Subject: Crimping machine for tape ends

We are fitting out a bench for a customer who makes up woven tapes with crimped ends. We need one two-axis electric crimping machine: one axis holds the sleeve, the other crimps it. There will be no repeat order.

The tape is 12 x 1 mm. Its rolled end lies in a tinned copper sleeve, 5 mm outside, 0.3 mm wall, 32 mm long. The crimp sits 8 mm from the end where the tape enters and must be 3.6 mm high, within 0.1. The press must deliver 1,100 N. The sleeve's far end must be held meanwhile, but with no more than 50 N, or it dents. The operator loads by hand from the front and right, and needs 40 mm clear above the work. The machine's own movements may take 12 seconds, for 400 ends a shift.

It may take up 650 x 400 mm of bench and stand 550 mm high. Two people carry it in, so 55 kg at most. The room is dry (IP20 will do) and has no compressed air.

Our cabinet holds the PLC, two-hand start and safety relay. It gives 24 V DC, 240 W, through two 12-way M16 round connectors. The stop button cuts the motor supply. The punch must then stay up, and the machine must still know its position.

The plant repairs its own machines, so every wearing part must be replaceable by itself from general catalogues.

We have 30,000 euros for the machine without the cabinet. We understand that you run a normal special-machine shop, with machining, sheet metal, welding, printing and assembly, and have outside suppliers for castings, mouldings, extrusions, gears, heat treatment, coatings and circuit boards.

The designer's answer:

## What one sleeve asks of two axes

The punch needs 1,100 N; I limit its drive to 1,400 N. The crimp itself should take about 800 N, an estimate to be tested. Three cases size the machine:

- the press at full force, 114 mm from its column's axis
- the clamp jammed on a badly laid sleeve, at its 550 N peak
- the stop button pressed with the punch raised

## Getting round the operator and the tape

| Question | Chosen | Alternative | Why it loses |
|---|---|---|---|
| Press frame | one column on the left, with a bracket | two columns and a bridge | the second column stands on the right, where the tape hangs and hands reach in |
| Holding the sleeve | cylinder lying low, working through a cross shaft | second upright cylinder | the holding point is 20.5 mm behind the punch, but the press body reaches 43 mm |
| Motors | beside the screws, on belts | in line | 438 mm to the bracket top + 118 mm of motor, brake and encoder = 556 mm, over the 550 limit |
| Cylinders | built from catalogue parts | bought complete | less work for us, but the plant depends on one maker's spares |
| Column | tube, 6.35 mm wall | solid bar | about 12 kg more takes 48 kg to 60, over the 55 limit |

## Keeping the punch over a 5.1 mm die

The blade is 5.0 mm wide, so it has 0.05 mm a side. The column is 114.3 mm tube, 190 mm long. At its limit the press bends it with 1,400 N x 114 mm = 160 N m, which gives 159,600 x 57.15 / 3.15 million = 2.9 MPa. Stiffness matters more: it tilts by 159,600 x 190 / (210,000 x 3.15 million) = 0.000046 rad, or 0.007 mm over the 150 mm down to the die. Bracket and base add to that, so the total is to be tested.

The bracket is one milled piece with 15 mm walls and a 16 mm gusset. Two hollow dowels locate the press cylinder on it. The nest under the die has 0.4 mm of float round its screws. The punch is run into the die to centre it, and then the nest is screwed tight.

The punch's collar lands on the die, so metal sets the crimp height: 6.0 mm of groove less 2.41 mm to the crown of the blade's hollow leaves 3.59 mm. Punch and anvil are hardened O1.

## Holding the sleeve without denting it

The clamp's 50 mm stroke swings a 46 mm lever through 65 degrees, by a 47 mm link. The thrust acts on an arm of 40 mm with the clamp open, 46 mm in mid-travel and 41 mm closed, so 450 N gives 18 to 21 N m and the 550 N peak gives 25 N m. The 17 mm shaft, taken as a 14 mm core behind its keyways, sees 16 x 25,300 / (pi x 14³) = 47 MPa in torsion.

None of that force should reach the sleeve. The slider lands on the cylinder's nose at 50 mm, and a rubber cap on an adjustable bolt is squeezed by 0.7 mm. I estimate 30 N, to be tested. A toggle would hold without current, but multiplies the force just where the sleeve is touched.

## Two cylinders with one inside

Thrust = 2 pi x 0.85 x torque / lead.

| | Clamp | Press |
|---|---|---|
| Screw | 12 mm, lead 8 | 12 mm, lead 4 |
| Rated thrust | 450 N | 1,100 N |
| Torque needed | 0.67 N m | 0.82 N m |
| Motor, holding | 1.2 N m | 1.9 N m |
| Motor speed at 20 mm/s | 150 rpm | 300 rpm |

With lead 8 the press would need 2.1 N m at its peak, more than its motor has.

A double-row angular contact bearing takes the thrust. When the rod pushes, the bearing bears on the belt case, which four M4 screws hold on the press: 1,400 / 4 = 350 N each. A ball guide stops the nut turning, and a bush in the nose guides the 30 mm rod. Rail and guide block are pushed against one flank of their seats, which lines the nut up with the bearing.

## Making one machine for 30,000 euros

An extrusion die for the bodies or a mould for the caps cannot pay for itself on one machine. Bar, stock tube and printing replace them.

| Pieces | Material | Process |
|---|---|---|
| Base | S235 | cut from ground plate, tapped |
| Stand plates and webs, column plates | S235 | laser-cut, column plates also milled round their spigots; welded, then drilled |
| Column | S235 | turned from tube |
| Saddle, bracket | S235 | milled |
| Bearing blocks, link, lever, clamp arm, nest, jaw seat, post, clamp and stop blocks | C45 | milled; lever and arm broached |
| Knuckle, tool holder | C45 | turned |
| Pivot shaft, spacers, rod tips | stainless 303 | turned; shaft seats ground |
| Anvil, fixed jaw; punch | O1 | milled; turned; all hardened |
| Channels, frame covers, noses, housings, belt cases, sliders | 6061-T6 | milled |
| Rods, pulley flanges | 6061-T6 | turned; rods hard anodised |
| Motor covers, collar, socket panel | 6063-T6 | sawn from stock sections |
| Belt lids | 5052 | laser-cut |
| End caps | PA12 | powder printed |
| Controller boards | FR4 | etched, placed |

Welding moves plates, so stand and column get their screw and dowel holes afterwards. Motors, encoders, brake, screws, guides, bearings, belts, bushes, hinge pins and seals are bought.

## Power, and what the stop button leaves alive

Two 12-way sockets sit on an angle behind the column. A 6.5 mm lead runs from each to the board in its cylinder's end cap. The press lead lies in two clips on the column top, above the linkage. No lead flexes. Motor power takes two 3 A contacts for 4.2 A.

The stop cuts the motor rail; the control rail stays on and keeps the position. A 1 N m brake on the press motor then falls in, as it does whenever the punch waits above the operator's hands. Even 1,400 N would drive it back with only 1,400 x 0.004 x 0.85 / 6.28 = 0.76 N m.

## Building and repairing it

Stand, column and bracket go onto the base first, then the shaft with its three blocks, then the tooling. Each cylinder is built aside. The clamp cylinder is screwed down from inside, closed and pinned to its link. The press cylinder follows and is bolted from behind the bracket; the sockets and cable clips come last.

Belts lie under a lid with three screws, and the motor slides 1.1 mm in its holes to tension them. Threadlocker secures the threads that turn or shake, so a repair needs fresh locker.

The hinge pins are catalogue clevis pins, 8 x 28 mm, each with a groove and a clip. They may turn in their forks, where the legs of a split pin would rub. Pins hardened and ground to our drawing would wear less, but the plant couldn't buy them.

## Check against the brief

One thing that I ask for below is still missing from the design that follows: the brake on the ball screw. It holds up the release, as do the costing, the two-hand stop in your cabinet and your answer on the parts made to drawing.

| Target | Verdict |
|---|---|
| 650 x 400 x 550 mm | met as drawn: 562 x 336 x 487, without your plugs; the height must be checked again once the brake has moved |
| 55 kg | met on an estimate of 48 kg |
| 1,100 N | to be tested: 0.82 N m needed, but 1.9 N m is a holding torque |
| Crimp 3.6 ± 0.1 mm, 8 mm from the end | position met: the sleeve's 32 mm less 24 mm from its stop to the blade's middle = 8 mm; height to be tested, 3.59 by geometry |
| Holding force up to 50 N | to be tested, estimate 30 N |
| 40 mm clear | met: 46.7 mm under the blade; the open clamp stands 5.8 mm beside the sleeve |
| 12 s, 400 a shift | met: four strokes at 20 mm/s take 10 s; wear to be tested |
| 24 V, 240 W | met, even if both cylinders peak together: 2 x 24 V x (4.2 + 0.1) A + 7 W for the brake = 213 W |
| IP20 | met: largest open hole in the drive covers is 11 mm |
| No compressed air; M16 connectors | met |
| Punch up, position kept after a stop | met while the belt is whole, missed if it breaks: the brake acts through the belt, so a broken belt lets the punch sink, perhaps onto a hand. The brake must move to the press's ball screw and still fall in whenever the punch waits; a longer screw end, a seat for the brake and its added height, within the 63 mm left, must be worked out |
| Separate catalogue spares | met for bearings, belts, guides, bushes, seals and hinge pins, whose wear in the bushes is to be tested; ball screws need their ends machined; missed for punch, anvil and rods, which are made to drawing; will you accept the punch, anvil, rods and ball screw ends to our drawings? |
| 30,000 euros | not shown: bought parts, outside work and our own hours must be costed before release |

Trade-offs, all of which I accept but the hazard in the second:

- The clamp holds only while its motor pushes.
- A clamp jammed in mid-travel, as on a hand, can press with 25.3 N m / 0.023 m = 1,100 N, so your two-hand start is essential. A closing stroke lasts 50 / 20 = 2.5 s, so it must also stop the machine when either hand lets go. This hazard I don't accept: it stays open until you confirm that your cabinet does so.
- The shaft's near bearing is only pressed in and takes no end load.
- The closed link pushes the knuckle sideways with 83 N at rated thrust. The pin is 214 mm ahead of the ball guide and the bush only 66.5 mm, so the bush carries about 83 x 214 / 66.5 = 270 N.
- The clamp cylinder's cover must come off before the cylinder can be unscrewed.
- Building our own cylinders takes more hours than buying them.

design.py (build123d, millimetres) builds the pieces and their assembly, and ends with product, the parts list, where each made piece names the folder of its shop programs. Its other words: bodies: what moves as one, the first standing still; joins: how the copies of a body hold; joints: a tree, each at 0 in the pose drawn; stops: copies that meet at the end of a range; loops: pins that close a linkage; couples: gears, screws, belts and cables; cables: drawn only; order: each copy with the way it comes from, and how far; show: about six seconds of the product at work; bends: pressed aside as the other moves; yearly: how many are made in a year; spec: the ratings, loads, sizes and flows of such a product; drives: what moves each axis; tools: tool points with their payload; tolerances: datums, sizes and fits that matter, by piece. Part 1 of 3:

FILE: design.py
"""Two-axis bench crimping machine. A horizontal electric cylinder closes the clamp arm through a link
a lever and a shaft; a vertical one, hung on a column, drives the punch into the work on the anvil."""
import functools
from dataclasses import dataclass
from math import acos, atan2, ceil, cos, degrees, hypot, pi, radians, sin, sqrt

from build123d import *


# ---------------------------------------------------------------- standard sizes
CLEAR = {3: 3.4, 4: 4.5, 5: 5.5, 6: 6.6, 8: 9}  # ISO 273 clearance holes
HEAD = {3: 5.5, 4: 7, 5: 8.5, 6: 10, 8: 13}  # ISO 4762 heads
DOWEL, DOWEL_LENGTH = 5, 14  # ISO 2338
GRIP, SQUEEZE = 0.02, 0.4  # interference of a pressed seat: on metal, and on rubber
SNUG = 0.02  # play of a seat that locates
DOWEL_TIGHT, DOWEL_SLIP = DOWEL - GRIP, DOWEL + SNUG
LEAD_IN, PILOT_PLAY, THREAD_SPARE = 0.5, 0.05, 4
PLATE, SHEET = 9.53, 1.52
KEY, KEY_DEPTH, KEY_TOP = 5, 3, 10.8  # DIN 6885 on a 17 mm shaft
UP, DOWN, RIGHT, LEFT, AWAY, NEAR = (0, 0, 1), (0, 0, -1), (1, 0, 0), (-1, 0, 0), (0, 1, 0), (0, -1, 0)


def corners(a, b, centre=(0, 0)):
    """Four places, a by b apart."""
    return [(centre[0] + i * a / 2, centre[1] + j * b / 2) for i in (-1, 1) for j in (-1, 1)]


def shifted(places, by, turn=1):
    return [(by[0] + turn * a, by[1] + turn * b) for a, b in places]


# ---------------------------------------------------------------- base, stand, column, bracket
BASE_L, BASE_W, BASE_T = 500, 336, 15.88
SPARE_HOLES = [(208, 13), (461, 13), (487, 38), (358, 323)]  # M6
PATTERN_AT, PATTERN_PITCH = (459, 78), 21  # a spare M6 hole amid four M4

STAND_AT, STAND_L, STAND_W = (57, 88), 130, 120
WEB_H, WEB_PITCH = 45, 57
TAB_L, TAB_H, TAB_PITCH = 20, 8, 56  # tabs locate the webs for welding
STAND_SCREWS = corners(100, 96)
STAND_DOWELS = [(-45, 0), (45, 0)]
SADDLE_W = 62

COLUMN_AT, COLUMN_PLATE, COLUMN_D, COLUMN_H, COLUMN_FOOT_D = (251, 168), 130, 114.3, 190, 126
COLUMN_BORE = 101.6
SPIGOT_D, SPIGOT_H = COLUMN_BORE - 0.4, 2  # centres each plate in the tube for welding
CLOCK_PIN, CLOCK_PIN_AT, CLOCK_DEPTH = (3, 8), (54, 0), 5.5  # squares the plates to each other
COLUMN_SCREWS = corners(106, 106)
COLUMN_DOWELS = [(0, -30), (0, 30)]
TOP_TAPPED, TOP_PLAIN = corners(100, 100), corners(100, 119)  # spare M6 and 4 mm holes
COLUMN_TOP_Z = BASE_T + 2 * PLATE + COLUMN_H

BRACKET_FOOT, BRACKET_W, BRACKET_H, BRACKET_WALL, GUSSET_T = 100, 84, 213, 15, 16
BRACKET_FILLET = 6.5
GUSSET_ARC = [(-52, 81), (-24, 205)]
BRACKET_X = COLUMN_AT[0] + COLUMN_PLATE / 2
BRACKET_SCREWS = corners(56, 56, (-60, 0))
BRACKET_DOWELS = [(-60, -28), (-60, 28)]
BRACKET_HOLES = corners(56, 113, (0, 133.5))
HOLLOW_D, HOLLOW_L, HOLLOW_SUNK = 10, 12, 5  # hollow dowels round two of these screws locate the press cylinder
HOLLOW_DOWELS, HOLLOW_TIGHT, HOLLOW_SLIP = BRACKET_HOLES[::3], HOLLOW_D - GRIP, HOLLOW_D + 2 * SNUG

# The supply leads end at two sockets on an angle behind the column
PANEL_AT, PANEL_L, PANEL_LEG, PANEL_T, PANEL_SCREWS = (190, 305), 76, 38.1, 3, [(-31, 28), (31, 28)]
PANEL_SOCKETS, PANEL_THREAD, PANEL_BOOT = [(20, 22), (-20, 22)], (16, 14), 26
CABLE_D, CABLE_BEND, CLIP_T, CLIP_W, CLIP_REACH = 6.5, 24, 1, 12, 10.5

# ---------------------------------------------------------------- linkage
ROD_Y, ROD_Z, STROKE = 59, BASE_T + 104, 50
PIVOT_X, PIVOT_Z, SHAFT_D, SHAFT_Y, SHAFT_L = 342, BASE_T + 60, 17, 24, 188
BEARING_OD, BEARING_W = 26, 5  # 6803
BEARING_SEAT, SEAT_LIMITS = BEARING_OD - GRIP, (-0.004, 0.009)  # 26 N6: a press at all its limits
HUB_BORE = SHAFT_D + SNUG
SHOULDER_D, EASED_D = 19.05, SHAFT_D - 0.04  # a shoulder stops the middle bearing and the arm; that bearing slides to its seat over an eased length
BLOCK_W, BLOCK_T, BLOCK_H = 38, 11, 78
BLOCK_FOOT, BLOCK_TOE = (11, 28), (16, 15)  # how far each step stands out, and its height
BLOCKS = [(30, 1), (96, 1), (207, -1)]  # y of the bearing's face, and the way the block looks
BLOCK_SCREWS = [(-13, -5.5), (13, -5.5)]
BLOCK_DOWELS = [(-12, 5), (12, 5)]
KNUCKLE_X, KNUCKLE_D, KNUCKLE_L, KNUCKLE_PIN, KNUCKLE_SLOT = 236, 26, 49, 39, 26
PIN_D, PIN_HEAD, FORK_W, FORK_GAP = 8, (14, 3), 24, 10.6
LINK_L, LINK_W, LINK_T, BUSH_OD = 47, 22, 10, 10
LEVER_R, LEVER_W, LEVER_ENDS, LEVER_SLOT, LEVER_SPARE = 46, 34, (-20, 59), 21, 14
ARM_Y, ARM_T, ARM_HUB, ARM_UNDER, ARM_TOP, ARM_TAIL = 183, 11, 14, 6, 20, 24
SPACER = (SHAFT_D + 0.1, 19.8)  # touches the inner ring only
NEAR_SPACER, FAR_SPACER = (BLOCKS[0][0] + BEARING_W, ROD_Y - FORK_W / 2), (ARM_Y + ARM_T, BLOCKS[2][0] - BEARING_W)  # from each hub to its end bearing
KEYS = [(ROD_Y, 16), (ARM_Y + ARM_T / 2, 10)]  # y and length; square-ended, so that all of it bears


def lever_angle(stroke):
    """The lever's lean from upright toward +x, with the clamp rod so far out."""
    dx, dz = KNUCKLE_X + KNUCKLE_PIN + stroke - PIVOT_X, ROD_Z - PIVOT_Z
    span = hypot(dx, dz)
    return degrees(atan2(dx, dz) + acos((LEVER_R**2 + span**2 - LINK_L**2) / (2 * LEVER_R * span)))


LEAN = lever_angle(0)
SWING = lever_angle(STROKE) - LEAN
ROD_PIN = (KNUCKLE_X + KNUCKLE_PIN, ROD_Y, ROD_Z)
LEVER_PIN = (PIVOT_X + LEVER_R * sin(radians(LEAN)), ROD_Y, PIVOT_Z + LEVER_R * cos(radians(LEAN)))
LINK_DIP = degrees(atan2(ROD_PIN[2] - LEVER_PIN[2], LEVER_PIN[0] - ROD_PIN[0]))


# ---------------------------------------------------------------- electric cylinders
@dataclass(frozen=True)
class Frame:
    """One size of cylinder. x runs along the rod from the rear of the body, z away from the mounting face."""

    name: str
    number: int
    half: float  # half the body's width
    below: float  # rod axis to mounting face
    above: float
    walls: tuple  # of the frame cover: side and top
    length: float
    nose: float
    setback: float  # of the nose from the mounting face, to clear the bracket and the column top's cut edge
    case: float  # depth of the belt case
    notch: tuple  # its screw notches: y, width, floor
    motor_y: float
    cover_half: float
    cover_top: float
    cover: tuple  # where the motor cover starts and ends
    tube: tuple  # its box tube, a stock size
    motor: float
    brake: float
    lead: float
    spare: float  # from the end of the stroke to the nose, on which the slider lands
    give: float  # the front bumper stands so far out of the nose
    rod_end: float
    stud: tuple  # rod tip: thread and length
    ports: tuple  # grease ports
    flange: tuple  # M6 holes in the nose: across, high, middle

    @property
    def side(self):
        return 1 if self.motor_y > 0 else -1

    @property
    def cover_mid(self):
        return (self.cover_top - self.below) / 2

    @property
    def ties(self):
        """The tie rods, about the motor's axis. They lie in the corners of the motor cover and centre it."""
        return corners(self.tube[0] - 2 * TIE_INSET, self.tube[1] - 2 * TIE_INSET, (0, self.cover_mid))

    @property
    def tie_end(self):
        return self.cover[1] + CAP_SEAT + TIE_OUT

    @property
    def front(self):
        """The face of the nose's boss, from the end of the body."""
        return self.nose + NOSE_BOSSES[-1][1]

    @property
    def tongue_x(self):
        return SLIDER_X + SLIDER_L + STROKE + self.spare

    @property
    def bumper_x(self):
        return self.tongue_x - self.give


CLAMP = Frame("Clamp", 1, half=35, below=34, above=34, walls=(2.8, 3), length=177, nose=23, setback=0, case=50, notch=(17, 11, 15), motor_y=72, cover_half=36.5,
              cover_top=34, cover=(0, 143), tube=(73.025, 66.675), motor=56, brake=0, lead=8, spare=0, give=0.5, rod_end=214, stud=(14, 34), ports=(59,), flange=(56, 54, 0))
PRESS = Frame("Press", 2, half=43, below=49, above=42, walls=(5, 5), length=190, nose=26, setback=1, case=46, notch=(19.5, 15, 10), motor_y=-88.5, cover_half=44.5,
              cover_top=34, cover=(31, 138), tube=(88.9, 82.55), motor=76, brake=28, lead=4, spare=4, give=2, rod_end=230, stud=(16, 39), ports=(76, 127), flange=(70, 74, -3.5))
FRAMES = (CLAMP, PRESS)
CLAMP_X = -9
PRESS_X, PRESS_Y, PRESS_Z = BRACKET_X + PRESS.below, COLUMN_AT[1], COLUMN_TOP_Z + BRACKET_H
EDGE_R, SEAM_Z, PORT_D, ROD_D = 3, -6, 13, 30
PORT_SUNK, PORT_LAND = 1.8, (10, 1.2)  # the plug's flange lies on this land and its barb hooks under it
NOSE_BOSSES = [(58, 1.5), (44, 4)]  # diameter and height
NIPPLE_AT, NIPPLE_SUNK = (29, -5), 7
GALLERY_X, GALLERY_D, GALLERY_PLUG = -8, 6.8, (8, 8)  # leads the grease to the rod, behind its bush
TIP_COLLAR, TIP_RIM, TIP_FLATS, TIP_TURN = 13, 3, 22, 35
CAP_L, CAP_WALL, CAP_SEAT, CAP_BEVEL, CAP_NOTCH = 26, 2.5, 14, 8, 6

# Both frames share one inside
ROOM_HALF, ROOM_TOP, LEDGE_Z, TRENCH_HALF, RAIL_Z = 32, 31, -24, 17, -29
SCREW_Y, HOUSING_L, HOUSING_SCREW_X, HOUSING_DOWEL_X, NOSE_SCREW_X, COVER_SCREW_IN = 24, 48, 42.5, 33, 168, 9
RAIL_X, RAIL_L, RAIL_W, RAIL_H, RAIL_HOLES = 49, 100, 18, 6, (5, 35, 65, 95)  # MGW9
GUIDE_X, GUIDE_W, GUIDE_H, GUIDE_HOLES, GUIDE_TAPPED = 70, 30, 12, corners(12, 21), 3.5
SLIDER_X, SLIDER_L, SLIDER_HALF, SLIDER_FOOT, SLIDER_LIP = 81, 24, 18, 3, 2
GUIDE_PLAY = 0.2  # rail and guide block are screwed tight against the -y flanks of their seats; the other flanks stand so far off
RAIL_SEAT, RAIL_SUNK, GUIDE_SEAT, TONGUE_HALF = RAIL_W + GUIDE_PLAY, 1, GUIDE_W + GUIDE_PLAY, ROOM_HALF - SNUG  # these line nut and rod bush up with the bearing
NUT_D, NUT_L, NUT_THREAD, ROD_THREAD, TIP_THREAD, ROD_BORE = 24, 24, (20, 10), (28, 9), (20, 24), 18.5
THRUST_X, THRUST_OD, THRUST_W, JOURNAL_D, THRUST_NIP = -3, 30, 14, 10, 0.04  # 3200 double-row bearing
THRUST_LAND, THRUST_SHIM = THRUST_OD - 5, 0.2  # the shim behind its outer ring is picked to the measured ring and seats, so that the nip holds
ROD_FIT = ROD_D - 0.03  # as turned; hard anodising brings it to the bush's 30 h9
BALL_SCREW_D, BALL_SCREW_END = 12, 152
ROD_BUSH, WIPER, FRONT_BUMPER, REAR_BUMPER, THRUST_COLLAR = (34, 20), (38, 4), (38, 6), (20, 6), (15, 4)  # outside and length
WIPER_LIP, BUSH_SHOULDER, SNAP_GROOVE = (36, 1.5), 2, (35.2, 1.6)
BUSH_SUNK = WIPER_LIP[1] + WIPER[1] + BUSH_SHOULDER
HOME_X, HOME_BOSS, HOME_GIVE = SLIDER_X - NUT_L, 28, 1  # the rear bumper gives so much, then the nut lands on the housing's boss
CASE_FLOOR, BELT_ROOM, MOTOR_ROOM = 8, 17.5, 28.5
CASE_TOP_SCREWS, CASE_LOW_SCREWS, CASE_SIDE_SCREW = [(-17, 26), (17, 26)], [(-SCREW_Y, -29), (SCREW_Y, -29)], (-28, -8)
LID_SCREWS = [(0, -26), (0, 26)]
TEETH, BELT_PITCH, BELT_W, PULLEY_X, PULLEY_L, PULLEY_BORE, FLANGE_D, FLANGE_T = 30, 3, 15, -10, 18, 8, 33, 2  # 3GT
PULLEY_HOLES, PULLEY_HOLE_D = corners(13, 13), 3.5  # a pin spanner holds the shaft here while its screw is turned
PULLEY_D = TEETH * BELT_PITCH / pi - 0.76
MOTOR_SQUARE, MOTOR_PILOT, MOTOR_HOLES, MOTOR_HOLE_D, MOTOR_FLANGE = 56.4, 38.1, corners(47.14, 47.14), 5.1, 5  # NEMA 23
MOTOR_SHAFT, MOTOR_FLAT, REAR_PITCH, REAR_SHAFT = 21, 15, 46, 6
HUB_D, HUB_X, HUB_SCREW = 20, (-12, -5), (4, 6)  # of the motor's pulley
ENCODER_L, EAR_T = 14, 3
COVER_WALL, TIE_INSET, TIE_L, TIE_OUT = 2, 4.15, 170, 5
BOARD_L, BOARD_W, BOARD_T, BOARD_CORNER, BOARD_HOLES = 62, 56, 1.6, 8, corners(34, 46)
LAMP_AT, PLUG_H, SOCKET_H, MATED_H = (22, 14), 9.8, 9.9, 17.6
SOCKETS = {"Supply": (12, (22, -7), 0), "Teaching": (4, (4.5, -10), -90)}  # Micro-Fit 3.0: ways, place, turn
SUPPLY_WINDOW, TEACHING_WINDOW = ((20.25, -7), (15.5, 24)), ((4.5, -7), (11, 22))  # middle and size, with room for the plugs' latches
HEADERS = {"Motor": (4, (-27, -2), 90), "Encoder": (5, (-4, 23.5), 0), "Brake": (2, (9, 23.5), 0)}  # JST XH: ways, place, turn
MOUNT_SCREWS, MOUNT_DOWELS = corners(46, 2 * SCREW_Y, (79, 0)), [(79, -SCREW_Y), (79, SCREW_Y)]
SADDLE_Z = BASE_T + 2 * PLATE + WEB_H
SADDLE_T = ROD_Z - CLAMP.below - SADDLE_Z

# ---------------------------------------------------------------- tooling
HOLDER_D, HOLDER_L, HOLDER_X, STUD_HOLE = 25, 42, 266, 22
PUNCH_SHANK, PUNCH_SOCKET, PUNCH_COLLAR, PUNCH_SCREW = (8, 11), 13, (12, 5), 6
WORK_D, WORK_WALL, WORK_L, WORK_Y = 5, 0.3, 32, 160
# A hollow blade enters the round-bottomed die and shuts it all round the sleeve, to a crimp height of 3.6
BLADE_W, BLADE_L, BLADE_H, BLADE_R, BLADE_LAND = WORK_D, 4, 3.3, 3.175, 0.3
DIE_W, DIE_L, DIE_DEPTH, DIE_LEAD_IN, ROOT_R = WORK_D + 0.1, 18, 6, 0.8, 0.75
PUNCH_OUT = PUNCH_COLLAR[1] + BLADE_H
BLADE_AXIS = sqrt(BLADE_R**2 - (BLADE_W / 2 - BLADE_LAND) ** 2)  # of its hollow, beyond the lands
DIE_Z = PRESS_Z - HOLDER_X - HOLDER_L - PUNCH_COLLAR[1] - STROKE  # the punch's collar lands on the die, which sets the crimp height
WORK_Z = DIE_Z - DIE_DEPTH + WORK_D / 2
BOLT_HEAD, PAD_D, PAD_T, PAD_NIP = (8, 3.5), 12, 4, 0.7  # a rubber cap on the clamp bolt holds the sleeve with about 30 N
ANVIL_Y, ANVIL_W, ANVIL_L, ANVIL_SUNK = 176, 12, 36, 2
ANVIL_SCREWS = [(0, -10), (0, 10)]
NEST_AT, NEST_H = (PRESS_X, ANVIL_Y), 29
NEST_OUTLINE = [(-11, -27), (48, -27), (48, 6), (11, 6, 7), (11, 18), (-11, 18)]
NEST_SCREWS, NEST_FLOAT = [(19, -15), (19, -2)], 0.4  # the punch, run down into the die, centres the nest; then it is screwed tight
ANVIL_Z = BASE_T + NEST_H - ANVIL_SUNK
ANVIL_H = DIE_Z - ANVIL_Z
GROOVE_Z, GROOVE_L = ANVIL_H - DIE_DEPTH + DIE_W / 2, WORK_Y + WORK_L - ANVIL_Y + ANVIL_L / 2
SEAT_AT, SEAT_L, SEAT_W, SEAT_H = (413, 142), 20, 37, 16  # from its near right corner
SEAT_SCREWS, JAW_SCREWS = [(-10, 19), (-10, 30)], [(-14.5, 6.5), (-5.5, 6.5)]
JAW_L, JAW_T, JAW_H = 39, 13, 33
PLUNGER_AT, PLUNGER_L, PLUNGER_BALL, PLUNGER_SUNK, PLUNGER_NIP = (-29, 21), 12, 3, 0.3, 0.2  # its sprung ball presses the tape against the post
POST_AT, POST_L, POST_T, POST_H = (367, 128), 28, 13, 72  # from the near left edge of its upright
POST_FOOT, POST_LUG = (39, (-15, 19), 12), (9, 80)
POST_SCREWS, POST_DOWELS = [(33.5, 4), (9, -7.5)], [(33.5, -9), (33.5, 13.5)]
CHEEK_L, CHEEK_T, CHEEK_H, CHEEK_Z = 33, 32, 50, 28
CHEEK_SCREWS = corners(15, 26, (14.5, 23))
CHEEK_PIN, CHEEK_POCKET, CHEEK_POCKET_DEPTH, CHEEK_HOLES = (6, -5), (16, -7), 4, [(8, -19), (24, -19)]
GUIDE_PIN_AT, GUIDE_PIN_D = (8, 76), 4
STOP_AT, STOP_SIZE = (388, 108), (12, 10, 6)
TAPE_T, TAPE_W = 1, 12
TAPE_AT = (POST_AT[0] + CHEEK_L, SEAT_AT[1], BASE_T + CHEEK_Z + CHEEK_H - 1)


# ---------------------------------------------------------------- features
def at_x(x, places):
    return [(x, y, z) for y, z in places]


def at_y(y, places):
    return [(x, y, z) for x, z in places]


def at_z(z, places):
    return [(x, y, z) for x, y in places]


def pair(x):
    return [(x, -SCREW_Y), (x, SCREW_Y)]


def outline(points, mode=Mode.ADD):
    """A polygon in the open sketch; a corner's third number is its radius."""
    with BuildSketch(mode=Mode.PRIVATE) as shape:
        Polygon(*[p[:2] for p in points], align=None)
        for p in points:
            if len(p) > 2:
                fillet(shape.vertices().sort_by_distance((*p[:2], 0))[0], p[2])
    add(shape.sketch, mode=mode)


def mirrored(half):
    return half + [(-p[0], *p[1:]) for p in reversed(half)]


def slab(x, y, z, mode=Mode.ADD):
    """A box between two values on each axis."""
    with Locations((sum(x) / 2, sum(y) / 2, sum(z) / 2)):
        Box(abs(x[1] - x[0]), abs(y[1] - y[0]), abs(z[1] - z[0]), mode=mode)


def holes(mouths, way, d, depth, lead_in=0):
    """Holes drilled along way from these mouths."""
    start = (Align.CENTER, Align.CENTER, Align.MIN)
    with Locations(*[Plane(mouth, z_dir=way) for mouth in mouths]):
        Cylinder(d / 2, depth, align=start, mode=Mode.SUBTRACT)
        if lead_in:
            Cone(d / 2 + lead_in, d / 2, lead_in, align=start, mode=Mode.SUBTRACT)


def screw_holes(mouths, way, size, depth, sunk=0):
    """Clearance holes, counterbored for the head if sunk."""
    holes(mouths, way, CLEAR[size], depth)
    if sunk:
        holes(mouths, way, HEAD[size] + 1, sunk)


def turned(points, mode=Mode.ADD):
    """Revolves (radius, z) corners about z."""
    with BuildSketch(Plane.XZ, mode=Mode.PRIVATE) as section:
        outline(points)
    revolve(section.sketch, Axis.Z, mode=mode)


def ring(bore, outside, z0, z1, mode=Mode.ADD):
    turned([(bore / 2, z0), (outside / 2, z0), (outside / 2, z1), (bore / 2, z1)], mode)


def hexagon(flats, z0, z1, mode=Mode.ADD):
    with BuildSketch(Plane.XY.offset(z0), mode=Mode.PRIVATE) as section:
        RegularPolygon(flats / 2, 6, major_radius=False)
    extrude(section.sketch, z1 - z0, mode=mode)


def flatted(d, z0, z1, mode=Mode.ADD):
    """A round with a drive flat, as a shaft or a bore."""
    with BuildSketch(Plane.XY.offset(z0), mode=Mode.PRIVATE) as section:
        Circle(d / 2)
        with Locations((0, d - 0.5)):
            Rectangle(d, d, mode=Mode.SUBTRACT)
    extrude(section.sketch, z1 - z0, mode=mode)


def keyed_bore(width, turn=0):
    """The shaft's bore along y, with its keyway."""
    holes([(0, -width / 2, 0)], AWAY, HUB_BORE, width, LEAD_IN)
    with Locations(Rot(0, turn, 0)):
        slab((-KEY / 2, KEY / 2), (-width / 2, width / 2), (0, KEY_TOP), Mode.SUBTRACT)


# ---------------------------------------------------------------- frame pieces
def on_blocks(places):
    return [p for y, way in BLOCKS for p in shifted(places, (PIVOT_X, y), way)]


BASE_TAPPED = {
    8: shifted(STAND_SCREWS, STAND_AT) + shifted(COLUMN_SCREWS, COLUMN_AT),
    6: shifted(NEST_SCREWS, NEST_AT) + shifted(PANEL_SCREWS, PANEL_AT, -1) + SPARE_HOLES + [PATTERN_AT],
    5: on_blocks(BLOCK_SCREWS) + shifted(POST_SCREWS, POST_AT),
    4: corners(PATTERN_PITCH, PATTERN_PITCH, PATTERN_AT) + [STOP_AT],
}
BASE_DOWELS = shifted(STAND_DOWELS, STAND_AT) + shifted(COLUMN_DOWELS, COLUMN_AT) + on_blocks(BLOCK_DOWELS) + shifted(POST_DOWELS, POST_AT)
CLAMP_ON_STAND = (CLAMP_X - STAND_AT[0], ROD_Y - STAND_AT[1])
BRACKET_ON_COLUMN = (COLUMN_PLATE / 2, 0)


def make_base():
    with BuildPart() as base:
        slab((0, BASE_L), (0, BASE_W), (0, BASE_T))
        for size, places in BASE_TAPPED.items():
            holes(at_z(BASE_T, places), DOWN, size, BASE_T)
        holes(at_z(BASE_T, BASE_DOWELS), DOWN, DOWEL_TIGHT, 8, LEAD_IN)
    return base.part


def stand_plate():
    slab((-STAND_L / 2, STAND_L / 2), (-STAND_W / 2, STAND_W / 2), (0, PLATE))
    with Locations(*at_z(PLATE / 2, corners(TAB_PITCH, WEB_PITCH))):
        Box(TAB_L + 0.5, PLATE + 0.5, PLATE, mode=Mode.SUBTRACT)


def make_stand_foot():
    with BuildPart() as foot:
        stand_plate()
        screw_holes(at_z(PLATE, STAND_SCREWS), DOWN, 8, PLATE)
        holes(at_z(0, STAND_DOWELS), UP, DOWEL_SLIP, PLATE, LEAD_IN)
    return foot.part


def make_stand_web():
    with BuildPart() as web:
        with BuildSketch():
            Rectangle(STAND_L, WEB_H)
            with GridLocations(TAB_PITCH, 0, 2, 1):
                Rectangle(TAB_L, WEB_H + 2 * TAB_H)
        extrude(amount=PLATE)
    return web.part


def make_stand_top():
    with BuildPart() as top:
        stand_plate()
        holes(at_z(PLATE, STAND_SCREWS), DOWN, 10, PLATE)  # the key reaches the foot's screws through these
        holes(at_z(PLATE, shifted(MOUNT_SCREWS, CLAMP_ON_STAND)), DOWN, 5, PLATE)
        holes(at_z(PLATE, shifted(MOUNT_DOWELS, CLAMP_ON_STAND)), DOWN, DOWEL_TIGHT, PLATE, LEAD_IN)
    return top.part


def make_saddle():
    with BuildPart() as saddle:
        with BuildSketch():
            with Locations((-CLAMP_ON_STAND[0], 0)):
                Rectangle(STAND_L, SADDLE_W)
        extrude(amount=SADDLE_T)
        screw_holes(at_z(SADDLE_T, MOUNT_SCREWS + MOUNT_DOWELS), DOWN, 5, SADDLE_T)
    return saddle.part


def column_plate(face, way, opening):
    """A square plate with its spigot and the hole for its clocking pin, on the face that looks toward the tube."""
    r, top = SPIGOT_D / 2, face + way * SPIGOT_H
    with BuildSketch(mode=Mode.PRIVATE) as square:
        RectangleRounded(COLUMN_PLATE, COLUMN_PLATE, 1.5)
    extrude(square.sketch, PLATE)
    turned([(0, face), (r, face), (r, top - way * LEAD_IN), (r - LEAD_IN, top), (0, top)][::way])
    holes([(0, 0, top)], (0, 0, -way), opening, PLATE + SPIGOT_H)
    holes([(*CLOCK_PIN_AT, face)], (0, 0, -way), CLOCK_PIN[0] - GRIP, CLOCK_DEPTH)


def make_column_foot():
    with BuildPart() as foot:
        column_plate(PLATE, 1, 30)  # the opening drains the plating bath
        screw_holes(at_z(PLATE, COLUMN_SCREWS), DOWN, 8, PLATE)
        holes(at_z(0, COLUMN_DOWELS), UP, DOWEL_SLIP, PLATE + SPIGOT_H, LEAD_IN)
    return foot.part


def make_column():
    bore, wall, foot = COLUMN_BORE / 2, COLUMN_D / 2, COLUMN_FOOT_D / 2
    with BuildPart() as column:
        turned([(bore, 0), (foot, 0), (foot, 6, 5), (wall, 6), (wall, COLUMN_H), (bore, COLUMN_H)])
        for z, way in ((0, UP), (COLUMN_H, DOWN)):
            holes([(*CLOCK_PIN_AT, z)], way, CLOCK_PIN[0] + 0.1, CLOCK_DEPTH)
    return column.part


def make_column_top():
    with BuildPart() as top:
        column_plate(0, -1, 12)  # vent
        holes(at_z(PLATE, shifted(BRACKET_SCREWS, BRACKET_ON_COLUMN)), DOWN, 8, PLATE + SPIGOT_H)
        holes(at_z(PLATE, shifted(BRACKET_DOWELS, BRACKET_ON_COLUMN)), DOWN, DOWEL_TIGHT, PLATE + SPIGOT_H, LEAD_IN)
        holes(at_z(PLATE, TOP_TAPPED), DOWN, 6, PLATE)
        holes(at_z(PLATE, TOP_PLAIN), DOWN, 4, PLATE)
    return top.part


def make_bracket():
    wall = BRACKET_WALL
    with BuildPart() as bracket:
        with BuildSketch(Plane.XZ):
            outline([(0, 0), (0, BRACKET_H), (-wall, BRACKET_H), (-wall, wall, BRACKET_FILLET), (-BRACKET_FOOT, wall), (-BRACKET_FOOT, 0)])
        extrude(amount=BRACKET_W / 2, both=True)
        with BuildSketch(Plane.XZ):
            with BuildLine():
                ThreePointArc((-BRACKET_FOOT, wall), *GUSSET_ARC)
                Polyline(GUSSET_ARC[-1], (-wall, BRACKET_H), (-wall, wall), (-BRACKET_FOOT, wall))
            make_face()
        extrude(amount=GUSSET_T / 2, both=True)
        screw_holes(at_z(0, BRACKET_SCREWS), UP, 8, wall)
        holes(at_z(0, BRACKET_DOWELS), UP, DOWEL_SLIP, 9, LEAD_IN)
        screw_holes(at_x(0, BRACKET_HOLES), LEFT, 8, wall)
        holes(at_x(0, HOLLOW_DOWELS), LEFT, HOLLOW_SLIP, HOLLOW_L - HOLLOW_SUNK + 1, LEAD_IN)
    return bracket.part


def make_socket_panel():
    with BuildPart() as panel:
        with BuildSketch(Plane.YZ):
            outline([(0, 0), (PANEL_LEG, 0), (PANEL_LEG, PANEL_T), (PANEL_T, PANEL_T), (PANEL_T, PANEL_LEG), (0, PANEL_LEG)])
        extrude(amount=PANEL_L / 2, both=True)
        holes(at_y(0, PANEL_SOCKETS), AWAY, PANEL_THREAD[0] + 0.5, PANEL_T)
        screw_holes(at_z(0, PANEL_SCREWS), UP, 6, PANEL_T)
    return panel.part


# ---------------------------------------------------------------- linkage pieces
def make_bearing_block():
    (foot, foot_h), (toe, toe_h) = BLOCK_FOOT, BLOCK_TOE
    with BuildPart() as block:
        with BuildSketch(Plane.YZ):
            outline([(-toe, 0), (BLOCK_T, 0), (BLOCK_T, BLOCK_H), (0, BLOCK_H), (0, foot_h), (-foot, foot_h), (-foot, toe_h), (-toe, toe_h)])
        extrude(amount=BLOCK_W / 2, both=True)
        holes([(0, 0, PIVOT_Z - BASE_T)], AWAY, BEARING_SEAT, BEARING_W, LEAD_IN)
        holes([(0, 0, PIVOT_Z - BASE_T)], AWAY, BEARING_OD - 3, BLOCK_T)
        screw_holes(at_z(0, BLOCK_SCREWS), UP, 5, foot_h)
        holes(at_z(0, BLOCK_DOWELS), UP, DOWEL_SLIP, 9, LEAD_IN)
    return block.part


CIRCLIP_GROOVE = (16.2, 1.1)  # DIN 471
# One holds the far bearing, one stops the lever in line with the rod, and one holds the middle bearing; the first and last locate the shaft
CIRCLIPS = [BLOCKS[-1][0] - SHAFT_Y, ROD_Y + FORK_W / 2 - SHAFT_Y, BLOCKS[1][0] - CIRCLIP_GROOVE[1] - SHAFT_Y]
EASED = (BLOCKS[0][0] + BEARING_W - SHAFT_Y, BLOCKS[1][0] - SHAFT_Y)
SHOULDER = (BLOCKS[1][0] + BEARING_W - SHAFT_Y, ARM_Y - SHAFT_Y)


def make_pivot_shaft(eased=EASED_D):
    r, (groove, width) = SHAFT_D / 2, CIRCLIP_GROOVE
    with BuildPart() as shaft:
        turned([(0, 0), (r - LEAD_IN, 0), (r, LEAD_IN), (r, SHAFT_L - LEAD_IN), (r - LEAD_IN, SHAFT_L), (0, SHAFT_L)])
        ring(eased, SHOULDER_D, *EASED, Mode.SUBTRACT)
        ring(0, SHOULDER_D, *SHOULDER)
        for z in CIRCLIPS:
            ring(groove, SHAFT_D, z, z + width, Mode.SUBTRACT)
        with BuildSketch(Plane.XZ.offset(r - KEY_DEPTH)):
            for y, length in KEYS:
                with Locations((0, y - SHAFT_Y)):
                    SlotCenterToCenter(length, KEY, rotation=90)
        extrude(amount=r, mode=Mode.SUBTRACT)
    return shaft.part


def spacer(start, end):
    with BuildPart() as part:
        ring(*SPACER, 0, end - start)
    return part.part


def make_lever_spacer():
    return spacer(*NEAR_SPACER)


def make_shaft_spacer():
    return spacer(*FAR_SPACER)


def make_knuckle():
    r = KNUCKLE_D / 2
    with BuildPart() as knuckle:
        turned([(0, 0), (r - 1, 0), (r, 1), (r, KNUCKLE_L - 1), (r - 1, KNUCKLE_L), (0, KNUCKLE_L)])
        holes([(0, 0, 0)], UP, CLAMP.stud[0], STUD_HOLE)
        slab((-r, r), (-FORK_GAP / 2, FORK_GAP / 2), (KNUCKLE_SLOT, KNUCKLE_L), Mode.SUBTRACT)
        holes([(0, -r, KNUCKLE_PIN)], AWAY, 15, r - FORK_W / 2)  # spot faces for the pin's head and clip
        holes([(0, r, KNUCKLE_PIN)], NEAR, 15, r - FORK_W / 2)
        holes([(0, -FORK_W / 2, KNUCKLE_PIN)], AWAY, PIN_D, FORK_W, LEAD_IN)
    return knuckle.part


def make_link():
    with BuildPart() as link:
        with BuildSketch():
            with Locations((LINK_L / 2, 0)):
                SlotCenterToCenter(LINK_L, LINK_W)
        extrude(amount=LINK_T / 2, both=True)
        chamfer(link.faces().filter_by(Axis.Z).edges(), LEAD_IN)  # leads it into the forks
        holes(at_z(LINK_T / 2, [(0, 0), (LINK_L, 0)]), DOWN, BUSH_OD - GRIP, LINK_T, LEAD_IN)
    return link.part


def make_lever():
    half, (low, high) = LEVER_W / 2, LEVER_ENDS
    with BuildPart() as lever:
        with BuildSketch(Plane.XZ):
            outline(mirrored([(half - 3, low), (half, low + 3), (half, high - 1), (half - 1, high)]))
        extrude(amount=FORK_W / 2, both=True)
        slab((-half, half), (-FORK_GAP / 2, FORK_GAP / 2), (LEVER_SLOT, high), Mode.SUBTRACT)
        keyed_bore(FORK_W, -SWING - LEAN)
        holes([(0, -FORK_W / 2, LEVER_R)], AWAY, PIN_D, FORK_W, LEAD_IN)
        holes([(half, 0, LEVER_SPARE)], LEFT, 5, 10)  # spare tapped hole
        holes([(0, 0, low)], UP, 5, -low)  # set screw
    return lever.part


REACH = PRESS_X - PIVOT_X


def make_clamp_arm():
    """Drawn closed: the nose points along +x, and its bolt stands over the work."""
    with BuildPart() as arm:
        with BuildSketch(Plane.XZ):
            outline([(-ARM_TAIL, 4, 3), (-8, -ARM_HUB, 3), (ARM_HUB, -ARM_HUB, 12), (ARM_HUB, ARM_UNDER, 3.5), (REACH + 12, ARM_UNDER),
                     (REACH + 12, ARM_TOP - 6), (REACH + 6, ARM_TOP), (-ARM_TAIL, ARM_TOP, 3)])
        extrude(amount=ARM_T / 2, both=True)
        keyed_bore(ARM_T)
        holes(at_z(ARM_TOP, [(0, 0), (REACH, 0)]), DOWN, 5, ARM_TOP - ARM_UNDER)
    return arm.part


# ---------------------------------------------------------------- tooling pieces
SEAT_ON_NEST = (SEAT_AT[0] - NEST_AT[0], SEAT_AT[1] - NEST_AT[1])


def make_nest_block():
    with BuildPart() as nest:
        with BuildSketch():
            outline(NEST_OUTLINE)
        extrude(amount=NEST_H)
        slab((-ANVIL_W / 2, ANVIL_W / 2), (-ANVIL_L, ANVIL_L), (NEST_H - ANVIL_SUNK, NEST_H), Mode.SUBTRACT)  # centres the anvil
        holes(at_z(NEST_H, NEST_SCREWS), DOWN, 6 + 2 * NEST_FLOAT, NEST_H)
        holes(at_z(NEST_H, NEST_SCREWS), DOWN, HEAD[6] + 2 * NEST_FLOAT, 9)
        holes(at_z(NEST_H, shifted(SEAT_SCREWS, SEAT_ON_NEST)), DOWN, 5, 13)
        screw_holes(at_z(0, ANVIL_SCREWS), UP, 5, NEST_H, sunk=10)
    return nest.part


ANVIL_FIT = ANVIL_W - 0.04


def make_anvil(width=ANVIL_FIT):
    front, r = -ANVIL_L / 2, DIE_W / 2
    with BuildPart() as anvil:
        slab((-width / 2, width / 2), (front, -front), (0, ANVIL_H))
        slab((-width / 2, width / 2), (front + DIE_L, -front), (GROOVE_Z, ANVIL_H), Mode.SUBTRACT)  # lays the sleeve bare for the clamp
        fillet(anvil.edges().filter_by(Axis.X).sort_by_distance((0, front + DIE_L, GROOVE_Z))[0], ROOT_R)
        with BuildSketch(Plane.XZ):
            outline(mirrored([(r, GROOVE_Z), (r, ANVIL_H - DIE_LEAD_IN), (r + DIE_LEAD_IN, ANVIL_H)]))
        extrude(amount=ANVIL_L / 2, both=True, mode=Mode.SUBTRACT)
        holes([(0, front, GROOVE_Z)], AWAY, DIE_W, GROOVE_L)  # the groove's blind end stops the sleeve
        holes(at_z(0, ANVIL_SCREWS), UP, 5, 12)
    return anvil.part


def make_jaw_seat():
    with BuildPart() as seat:
        slab((-SEAT_L, 0), (0, SEAT_W), (0, SEAT_H))
        screw_holes(at_z(0, SEAT_SCREWS), UP, 5, SEAT_H)
        screw_holes(at_z(0, JAW_SCREWS), UP, 4, SEAT_H, sunk=7)
    return seat.part


def make_fixed_jaw():
    with BuildPart() as jaw:
        slab((-JAW_L, 0), (0, JAW_T), (0, JAW_H))
        chamfer(jaw.edges().filter_by(Axis.Z), LEAD_IN)
        holes(at_z(0, JAW_SCREWS), UP, 4, 11)
        holes(at_y(0, [PLUNGER_AT]), AWAY, 5, JAW_T)
    return jaw.part


def make_clamp_post():
    (foot_l, foot_y, foot_h), (lug_l, lug_h) = POST_FOOT, POST_LUG
    with BuildPart() as post:
        slab((0, foot_l), foot_y, (0, foot_h))
        slab((0, POST_L), (0, POST_T), (0, POST_H))
        slab((0, lug_l), (0, POST_T), (0, lug_h))
        screw_holes(at_z(0, POST_SCREWS), UP, 5, foot_h)
        holes(at_z(0, POST_DOWELS), UP, DOWEL_SLIP, foot_h, LEAD_IN)
        holes(at_y(0, shifted(CHEEK_SCREWS, (0, CHEEK_Z))), AWAY, 6, POST_T)
        holes(at_x(0, [GUIDE_PIN_AT]), RIGHT, GUIDE_PIN_D - GRIP, lug_l, LEAD_IN)
    return post.part


def make_clamp_block():
    with BuildPart() as block:
        slab((0, CHEEK_L), (-CHEEK_T, 0), (0, CHEEK_H))
        chamfer(block.edges().filter_by(Axis.Y), LEAD_IN)
        screw_holes(at_y(-CHEEK_T, CHEEK_SCREWS), AWAY, 6, CHEEK_T)
        holes(at_z(CHEEK_H, [CHEEK_PIN]), DOWN, DOWEL_TIGHT, 7.5, LEAD_IN)
        holes(at_z(CHEEK_H, CHEEK_HOLES), DOWN, 3, 7)
        with BuildSketch(Plane.XY.offset(CHEEK_H)):
            with Locations(CHEEK_POCKET):
                RectangleRounded(10, 7, 2.5)
        extrude(amount=-CHEEK_POCKET_DEPTH, mode=Mode.SUBTRACT)
    return block.part


def make_stop_block():
    with BuildPart() as stop:
        Box(*STOP_SIZE, align=(Align.CENTER, Align.CENTER, Align.MIN))
        screw_holes([(0, 0, STOP_SIZE[2])], DOWN, 4, STOP_SIZE[2])
    return stop.part


def make_tool_holder():
    r = HOLDER_D / 2
    with BuildPart() as holder:
        turned([(0, 0), (r - LEAD_IN, 0), (r, LEAD_IN), (r, HOLDER_L - 1), (r - 1, HOLDER_L), (0, HOLDER_L)])
        holes([(0, 0, 0)], UP, PRESS.stud[0], STUD_HOLE)
        holes([(0, 0, HOLDER_L)], DOWN, PUNCH_SHANK[0], PUNCH_SOCKET, LEAD_IN)
        holes([(-r, 0, HOLDER_L - PUNCH_SCREW)], RIGHT, 5, r)
    return holder.part


PUNCH_FIT, PUNCH_FLAT = PUNCH_SHANK[0] - 0.02, 3.3


def make_punch():
    r, length, (collar, high) = PUNCH_FIT / 2, PUNCH_SHANK[1], PUNCH_COLLAR
    with BuildPart() as punch:  # its collar bears on the holder, and the flat squares its blade to the die
        turned([(0, -length), (r - LEAD_IN, -length), (r, LEAD_IN - length), (r, 0), (collar / 2, 0), (collar / 2, high), (0, high)])
        slab((-BLADE_W / 2, BLADE_W / 2), (-BLADE_L / 2, BLADE_L / 2), (high, PUNCH_OUT))
        fillet(punch.edges().filter_by(GeomType.LINE).filter_by_position(Axis.Z, high, high), ROOT_R)
        for way in (-1, 1):  # the hollow, with a bell mouth at each end
            holes([(0, way * BLADE_L / 2, PUNCH_OUT + BLADE_AXIS)], (0, -way, 0), 2 * BLADE_R, BLADE_L / 2, LEAD_IN)
        slab((-r, -PUNCH_FLAT), (-r, r), (-PUNCH_SCREW - 3, -PUNCH_SCREW + 3), Mode.SUBTRACT)
    return punch.part


# ---------------------------------------------------------------- cylinder pieces
def channel(c):
    floor = c.below + LEDGE_Z
    with BuildPart() as part:
        with BuildSketch(Plane.YZ):
            outline(mirrored([(c.half, -c.below), (c.half, SEAM_Z), (ROOM_HALF, SEAM_Z), (ROOM_HALF, LEDGE_Z), (TRENCH_HALF, LEDGE_Z),
                              (TRENCH_HALF, RAIL_Z + RAIL_SUNK)]))
        extrude(amount=c.length)
        slab((0, c.length), (-RAIL_W / 2, RAIL_SEAT - RAIL_W / 2), (RAIL_Z, RAIL_Z + RAIL_SUNK), Mode.SUBTRACT)
        holes([(RAIL_X + x, 0, RAIL_Z) for x in RAIL_HOLES], DOWN, 3, 9)
        screw_holes(at_z(-c.below, pair(HOUSING_SCREW_X) + pair(NOSE_SCREW_X)), UP, 5, floor, sunk=floor - 4.5)
        holes(at_z(-c.below, pair(HOUSING_DOWEL_X)), UP, DOWEL_TIGHT, floor, LEAD_IN)
        holes(at_x(0, CASE_LOW_SCREWS), RIGHT, 4, 14)
        if c is CLAMP:
            screw_holes(at_z(-c.below, MOUNT_SCREWS), UP, 5, floor)
            holes(at_z(-c.below, MOUNT_DOWELS), UP, DOWEL_SLIP, floor, LEAD_IN)
        else:
            holes([(BRACKET_H - z, y, -c.below) for y, z in BRACKET_HOLES], UP, 8, 20)
            holes([(BRACKET_H - z, y, -c.below) for y, z in HOLLOW_DOWELS], UP, HOLLOW_TIGHT, HOLLOW_SUNK, LEAD_IN)
    return part.part


COVER_RIM, ROOF_HALF = SEAM_Z + 0.3, SCREW_Y - 4


def cover_screws(c):
    return pair(COVER_SCREW_IN) + pair(c.length - COVER_SCREW_IN)


def frame_cover(c):
    side, top, ports = c.half - c.walls[0], c.above - c.walls[1], [(x, 0) for x in c.ports]
    roof = [(ROOF_HALF, top), (ROOF_HALF, ROOM_TOP)] if top > ROOM_TOP else []  # thinner between the screws
    with BuildPart() as part:
        with BuildSketch(Plane.YZ):
            outline(mirrored([*roof, (side, ROOM_TOP), (side, COVER_RIM), (c.half, COVER_RIM), (c.half, c.above, EDGE_R)]))
        extrude(amount=c.length)
        screw_holes(at_z(c.above, cover_screws(c)), DOWN, 4, c.above - ROOM_TOP)
        holes(at_z(c.above, ports), DOWN, PORT_D, PORT_SUNK)
        holes(at_z(c.above, ports), DOWN, PORT_LAND[0], c.walls[1])
        holes(at_z(c.above - PORT_SUNK - PORT_LAND[1], ports), DOWN, PORT_D, c.walls[1])
    return part.part


def room_section(half):
    """What fills the inside of the body."""
    with BuildSketch(Plane.YZ) as section:
        outline(mirrored([(half, LEDGE_Z, 2), (half, ROOM_TOP, 2)]))
    return section.sketch


def gallery_mouth(c):
    return GALLERY_X, c.side * TONGUE_HALF, NIPPLE_AT[1]


def nose(c):
    tongue, front = c.length - c.tongue_x, c.front
    nipple_y, nipple_z = -c.side * NIPPLE_AT[0], NIPPLE_AT[1]
    with BuildPart() as part:
        with BuildSketch(Plane.YZ):
            outline(mirrored([(c.half, c.setback - c.below, EDGE_R), (c.half, c.above, EDGE_R)]))
        extrude(amount=c.nose)
        extrude(room_section(TONGUE_HALF), tongue, LEFT)
        for d, high in NOSE_BOSSES:
            with BuildSketch(Plane.YZ.offset(c.nose)):
                Circle(d / 2)
            extrude(amount=high)
        with BuildSketch(Plane.YZ.offset(c.nose - NIPPLE_SUNK)):  # scallop for the grease nipple
            with Locations((nipple_y - c.side * 10, nipple_z)):
                SlotCenterToCenter(20, 12)
        extrude(amount=front, mode=Mode.SUBTRACT)
        holes([(c.nose - NIPPLE_SUNK, nipple_y, nipple_z)], LEFT, 5, 9)
        holes([(c.nose - NIPPLE_SUNK, nipple_y, nipple_z)], LEFT, 3.4, c.nose - NIPPLE_SUNK - GALLERY_X + GALLERY_D / 2 + LEAD_IN)
        holes([gallery_mouth(c)], (0, -c.side, 0), GALLERY_D, abs(gallery_mouth(c)[1]) + NIPPLE_AT[0])
        holes([gallery_mouth(c)], (0, -c.side, 0), GALLERY_PLUG[0], GALLERY_PLUG[1] + THREAD_SPARE)
        holes([(front, 0, 0)], LEFT, *WIPER_LIP, LEAD_IN)
        holes([(front - WIPER_LIP[1], 0, 0)], LEFT, *WIPER)  # a closed groove keeps the wiper
        holes([(front, 0, 0)], LEFT, ROD_D + 2, BUSH_SUNK)
        holes([(-tongue, 0, 0)], RIGHT, ROD_BUSH[0], tongue + front - BUSH_SUNK)  # the bush lies between a shoulder and a snap ring
        holes([(front - BUSH_SUNK - ROD_BUSH[1], 0, 0)], LEFT, *SNAP_GROOVE)
        holes([(-tongue, 0, 0)], RIGHT, FRONT_BUMPER[0], FRONT_BUMPER[1] - c.give)
        holes(at_x(c.nose, corners(*c.flange[:2], (0, c.flange[2]))), LEFT, 6, 14)
        holes(at_z(LEDGE_Z, pair(NOSE_SCREW_X - c.length)), UP, 5, 12)
        holes(at_z(ROOM_TOP, pair(-COVER_SCREW_IN)), DOWN, 4, 12)
    return part.part


def make_bearing_housing():
    stop_x = HOME_X - HOME_GIVE
    with BuildPart() as housing:
        extrude(room_section(ROOM_HALF - 0.2), HOUSING_L, RIGHT)
        with BuildSketch(Plane.YZ):
            Circle(HOME_BOSS / 2)
        extrude(amount=stop_x)
        holes([(0, 0, 0)], RIGHT, THRUST_OD, THRUST_X + THRUST_W + THRUST_SHIM, LEAD_IN)
        holes([(0, 0, 0)], RIGHT, THRUST_LAND, THRUST_X + THRUST_W + 5)
        holes([(0, 0, 0)], RIGHT, BALL_SCREW_D + 2, stop_x)
        holes([(stop_x, 0, 0)], LEFT, REAR_BUMPER[0], REAR_BUMPER[1] - HOME_GIVE)
        holes(at_x(0, CASE_TOP_SCREWS + [CASE_SIDE_SCREW]), RIGHT, 4, 14)
        holes(at_z(ROOM_TOP, pair(COVER_SCREW_IN)), DOWN, 4, 12)
        holes(at_z(LEDGE_Z, pair(HOUSING_SCREW_X)), UP, 5, 12)
        holes(at_z(LEDGE_Z, pair(HOUSING_DOWEL_X)), UP, DOWEL_SLIP, 9, LEAD_IN)
    return housing.part


def case_section(c):
    """The belt case's outline spans the body and the motor cover."""
    near, far = -c.side * c.half, c.motor_y + c.side * c.cover_half
    step = [(c.side * c.half, c.above, EDGE_R), (c.side * (c.half + c.above - c.cover_top), c.cover_top, 8.5)] if c.cover_top < c.above else []
    with BuildSketch(Plane.YZ) as section:
        outline([(near, -c.below, EDGE_R), (near, c.above, EDGE_R), *step, (far, c.cover_top, EDGE_R), (far, -c.below, EDGE_R)][:: -c.side])
    return section.sketch


def case_notches(c):
    """Open pockets in which the belt case's screws sit."""
    y, width, _ = c.notch
    with BuildSketch(Plane.YZ) as notches:
        with Locations((-y, BELT_ROOM + 3), (y, BELT_ROOM + 3)):
            RectangleRounded(width, 40, 5, align=(Align.CENTER, Align.MIN))
        with Locations(*shifted(CASE_LOW_SCREWS, (0, 5.5))):
            RectangleRounded(11, 40, 5, align=(Align.CENTER, Align.MAX))
        if c is CLAMP:
            with Locations((CASE_SIDE_SCREW[0] + 4.5, 0)):
                RectangleRounded(30, 40, 5, align=(Align.MAX, Align.CENTER))
    return notches.sketch


def case_screws(c):
    return CASE_TOP_SCREWS + CASE_LOW_SCREWS + ([CASE_SIDE_SCREW] if c is CLAMP else [])


def lid_screws(c):
    return LID_SCREWS + [(c.motor_y + c.side * (MOTOR_ROOM + 1 + c.cover_half) / 2, 0)]

def belt_case(c):
    s, near, far = c.side, abs(c.motor_y) - MOTOR_ROOM - 1, abs(c.motor_y) + MOTOR_ROOM + 1
    room = [(-BELT_ROOM, BELT_ROOM, 17), (near, BELT_ROOM, 3), (near, MOTOR_ROOM, 6.5), (far, MOTOR_ROOM, 6.5)]
    room += [(y, -z, r) for y, z, r in reversed(room)]
    with BuildPart() as part:
        extrude(case_section(c), c.case, LEFT)
        extrude(Pos(-c.notch[2], 0, 0) * case_notches(c), c.case, LEFT, mode=Mode.SUBTRACT)
        with BuildSketch(Plane.YZ.offset(-CASE_FLOOR)):
            outline([(s * y, z, r) for y, z, r in room][::-s])
        extrude(amount=c.case, dir=LEFT, mode=Mode.SUBTRACT)
        with BuildSketch(Plane.YZ):  # the motor slides by the play of its flange holes to tension the belt
            with Locations((c.motor_y, 0)):
                SlotCenterToCenter(MOTOR_HOLE_D - 4, MOTOR_PILOT + 0.2)
        extrude(amount=-CASE_FLOOR, mode=Mode.SUBTRACT)
        holes(at_x(0, shifted(MOTOR_HOLES, (c.motor_y, 0))), LEFT, 4, CASE_FLOOR)
        holes([(0, 0, 0)], LEFT, THRUST_OD + PILOT_PLAY, -THRUST_X - THRUST_NIP, LEAD_IN)  # pilots on the bearing and nips its outer ring
        holes([(0, 0, 0)], LEFT, THRUST_LAND, CASE_FLOOR)
        screw_holes(at_x(0, case_screws(c)), LEFT, 4, c.notch[2])
        holes(at_x(0, shifted(c.ties, (c.motor_y, 0))), LEFT, 4, TIE_L - c.tie_end + THREAD_SPARE)
        holes(at_x(-c.case, lid_screws(c)), RIGHT, 3, 10)
        if c is PRESS:  # inspection hole for the belt
            holes([(-17, c.motor_y + s * c.cover_half, c.cover_mid)], (0, -s, 0), 11, c.cover_half - MOTOR_ROOM)
    return part.part


def belt_lid(c):
    with BuildPart() as part:
        extrude(case_section(c), SHEET, LEFT)
        extrude(case_notches(c), SHEET, LEFT, mode=Mode.SUBTRACT)
        screw_holes(at_x(0, lid_screws(c)), LEFT, 3, SHEET)
    return part.part


def box_tube(c, length):
    with BuildPart() as part:
        with BuildSketch(Plane.YZ):
            with Locations((0, c.cover_mid)):
                RectangleRounded(*c.tube, EDGE_R)
                RectangleRounded(*(side - 2 * COVER_WALL for side in c.tube), EDGE_R - COVER_WALL, mode=Mode.SUBTRACT)
        extrude(amount=length)
    return part.part


def motor_cover(c):
    return box_tube(c, c.cover[1] - c.cover[0])


def make_motor_collar():
    return box_tube(PRESS, PRESS.cover[0])


def end_cap(c):
    def on_board(places):
        return shifted(places, (0, c.cover_mid), c.side)

    def shell(wall):
        with BuildPart(mode=Mode.PRIVATE) as body:
            with BuildSketch(Plane.YZ):
                with Locations((0, c.cover_mid)):
                    RectangleRounded(2 * (c.cover_half - wall), c.cover_top + c.below - 2 * wall, EDGE_R)
            extrude(amount=CAP_L - wall)
            split(bisect_by=Plane((CAP_L - CAP_BEVEL, 0, -c.below), z_dir=(-1, 0, 1)).offset(wall))
            if c is PRESS:
                split(bisect_by=Plane((CAP_L - CAP_BEVEL, c.cover_half, 0), z_dir=(-2, -1, 0)).offset(wall))
        return body.part

    skin, room = shell(0), shell(CAP_WALL)
    with BuildPart() as part:
        add(skin)
        add(room, mode=Mode.SUBTRACT)
        with BuildSketch(Plane.YZ):  # posts for the tie rods
            with Locations(*c.ties):
                RectangleRounded(2 * (CAP_NOTCH + CAP_WALL), 2 * (CAP_NOTCH + CAP_WALL), 5)
        extrude(amount=CAP_L)
        with BuildSketch(Plane.YZ.offset(CAP_SEAT)):  # bosses for the board
            with Locations(*on_board(BOARD_HOLES)):
                Circle(3.5)
        extrude(amount=CAP_L - CAP_SEAT)
        add(skin, mode=Mode.INTERSECT)
        with BuildSketch(Plane.YZ.offset(CAP_SEAT)):  # corner notches for their nuts
            with Locations(*[(y + CAP_NOTCH * y / abs(y), z + CAP_NOTCH * z / abs(z)) for y, z in c.ties]):
                RectangleRounded(4 * CAP_NOTCH, 4 * CAP_NOTCH, 3)
        extrude(amount=CAP_L, mode=Mode.SUBTRACT)
        with BuildSketch(Plane.YZ.offset(CAP_L)):  # windows for the sockets and the status lamp
            for middle, size in (SUPPLY_WINDOW, TEACHING_WINDOW, (LAMP_AT, (8, 8))):
                with Locations(*on_board([middle])):
                    Rectangle(*size)
        extrude(amount=-CAP_WALL, mode=Mode.SUBTRACT)
        screw_holes(at_x(0, c.ties), RIGHT, 4, CAP_SEAT)
        holes(at_x(CAP_SEAT, on_board(BOARD_HOLES)), RIGHT, 2.3, 9)
    return part.part


def make_controller_board():
    x, y, cut = BOARD_L / 2, BOARD_W / 2, BOARD_CORNER
    with BuildPart() as board:
        with BuildSketch():
            outline(mirrored([(x - cut, -y), (x - cut, cut - y, 1), (x, cut - y), (x, y - cut), (x - cut, y - cut, 1), (x - cut, y)]))
            with Locations(*BOARD_HOLES):
                Circle(1.6, mode=Mode.SUBTRACT)
        extrude(amount=BOARD_T)
    return board.part


def make_slider():
    sole, guide = RAIL_Z + GUIDE_H, GUIDE_X - SLIDER_X
    with BuildPart() as slider:  # joins ball nut, rod and guide block
        slab((0, SLIDER_L), (-SLIDER_HALF, SLIDER_HALF), (sole - SLIDER_LIP, SLIDER_HALF))
        slab((2 * guide, 0), (-SLIDER_HALF, SLIDER_HALF), (sole - SLIDER_LIP, sole + SLIDER_FOOT))
        slab((2 * guide, SLIDER_L), (-GUIDE_W / 2, GUIDE_SEAT - GUIDE_W / 2), (sole - SLIDER_LIP, sole), Mode.SUBTRACT)  # straddles the block
        holes([(SLIDER_L, 0, 0)], LEFT, NUT_THREAD[0], SLIDER_L)
        holes([(SLIDER_L, 0, 0)], LEFT, ROD_THREAD[0], ROD_THREAD[1] + THREAD_SPARE)
        screw_holes(at_z(sole, shifted(GUIDE_HOLES, (guide, 0))), UP, 3, SLIDER_FOOT)
    return slider.part


def stud(d, length, pitch):
    """A thread's corners from its shoulder at z = 0 outward: relief, thread and lead-in."""
    root = d / 2 - 0.8 * pitch
    return [(root, 0), (root, 2 * pitch), (d / 2, 2 * pitch), (d / 2, length - pitch), (d / 2 - pitch, length)]


def rod(c):
    length, r = c.rod_end - SLIDER_X - SLIDER_L, ROD_FIT / 2
    with BuildPart() as part:
        turned([(0, -ROD_THREAD[1]), *[(a, -z) for a, z in reversed(stud(*ROD_THREAD, 1))], (r, 0), (r, length - LEAD_IN), (r - LEAD_IN, length), (0, length)])
        holes([(0, 0, length)], DOWN, ROD_BORE, length + ROD_THREAD[1])
        holes([(0, 0, length)], DOWN, TIP_THREAD[0], TIP_THREAD[1] + THREAD_SPARE)
    return part.part


def rod_tip(c):
    r = ROD_D / 2 - 1
    with BuildPart() as part:
        turned([(0, -TIP_THREAD[1]), *[(a, -z) for a, z in reversed(stud(*TIP_THREAD, 1.5))], (r, 0), (r, TIP_COLLAR - 1), (r - 1, TIP_COLLAR),
                *[(a, TIP_COLLAR + z) for a, z in stud(*c.stud, 1.5)], (0, TIP_COLLAR + c.stud[1])])
        for way in (-1, 1):  # spanner flats
            slab((-r, r), (way * TIP_FLATS / 2, way * r), (TIP_RIM, TIP_COLLAR), Mode.SUBTRACT)
    return part.part


def make_pulley_flange():
    r = FLANGE_D / 2
    with BuildPart() as flange:  # holds the pulley on the ball screw and the belt on the pulley
        turned([(CLEAR[4] / 2, 0), (r, 0), (r, FLANGE_T - LEAD_IN), (r - LEAD_IN, FLANGE_T), (CLEAR[4] / 2, FLANGE_T)])
        holes(at_z(0, PULLEY_HOLES), UP, PULLEY_HOLE_D, FLANGE_T)
    return flange.part


def make_clamp_channel():
    return channel(CLAMP)


def make_press_channel():
    return channel(PRESS)


def make_clamp_frame_cover():
    return frame_cover(CLAMP)


def make_press_frame_cover():
    return frame_cover(PRESS)


def make_clamp_nose():
    return nose(CLAMP)


def make_press_nose():
    return nose(PRESS)


def make_clamp_belt_case():
    return belt_case(CLAMP)


def make_press_belt_case():
    return belt_case(PRESS)


def make_clamp_belt_lid():
    return belt_lid(CLAMP)


def make_press_belt_lid():
    return belt_lid(PRESS)


def make_clamp_motor_cover():
    return motor_cover(CLAMP)


def make_press_motor_cover():
    return motor_cover(PRESS)


def make_clamp_end_cap():
    return end_cap(CLAMP)


def make_press_end_cap():
    return end_cap(PRESS)


def make_clamp_rod():
    return rod(CLAMP)


def make_press_rod():
    return rod(PRESS)


def make_clamp_rod_tip():
    return rod_tip(CLAMP)


def make_press_rod_tip():
    return rod_tip(PRESS)


# ---------------------------------------------------------------- bought pieces
def shank(d, length):
    return [(0, -length), (0.38 * d, -length), (d / 2, 0.12 * d - length), (d / 2, 0)]


@functools.cache
def make_cap_screw(d, length):
    r = HEAD[d] / 2
    with BuildPart() as screw:
        turned([*shank(d, length), (r, 0), (r, 0.9 * d), (0.9 * r, d), (0, d)])
        hexagon({3: 2.5, 4: 3, 5: 4, 6: 5, 8: 6}[d], 0.45 * d, d, Mode.SUBTRACT)
    return screw.part
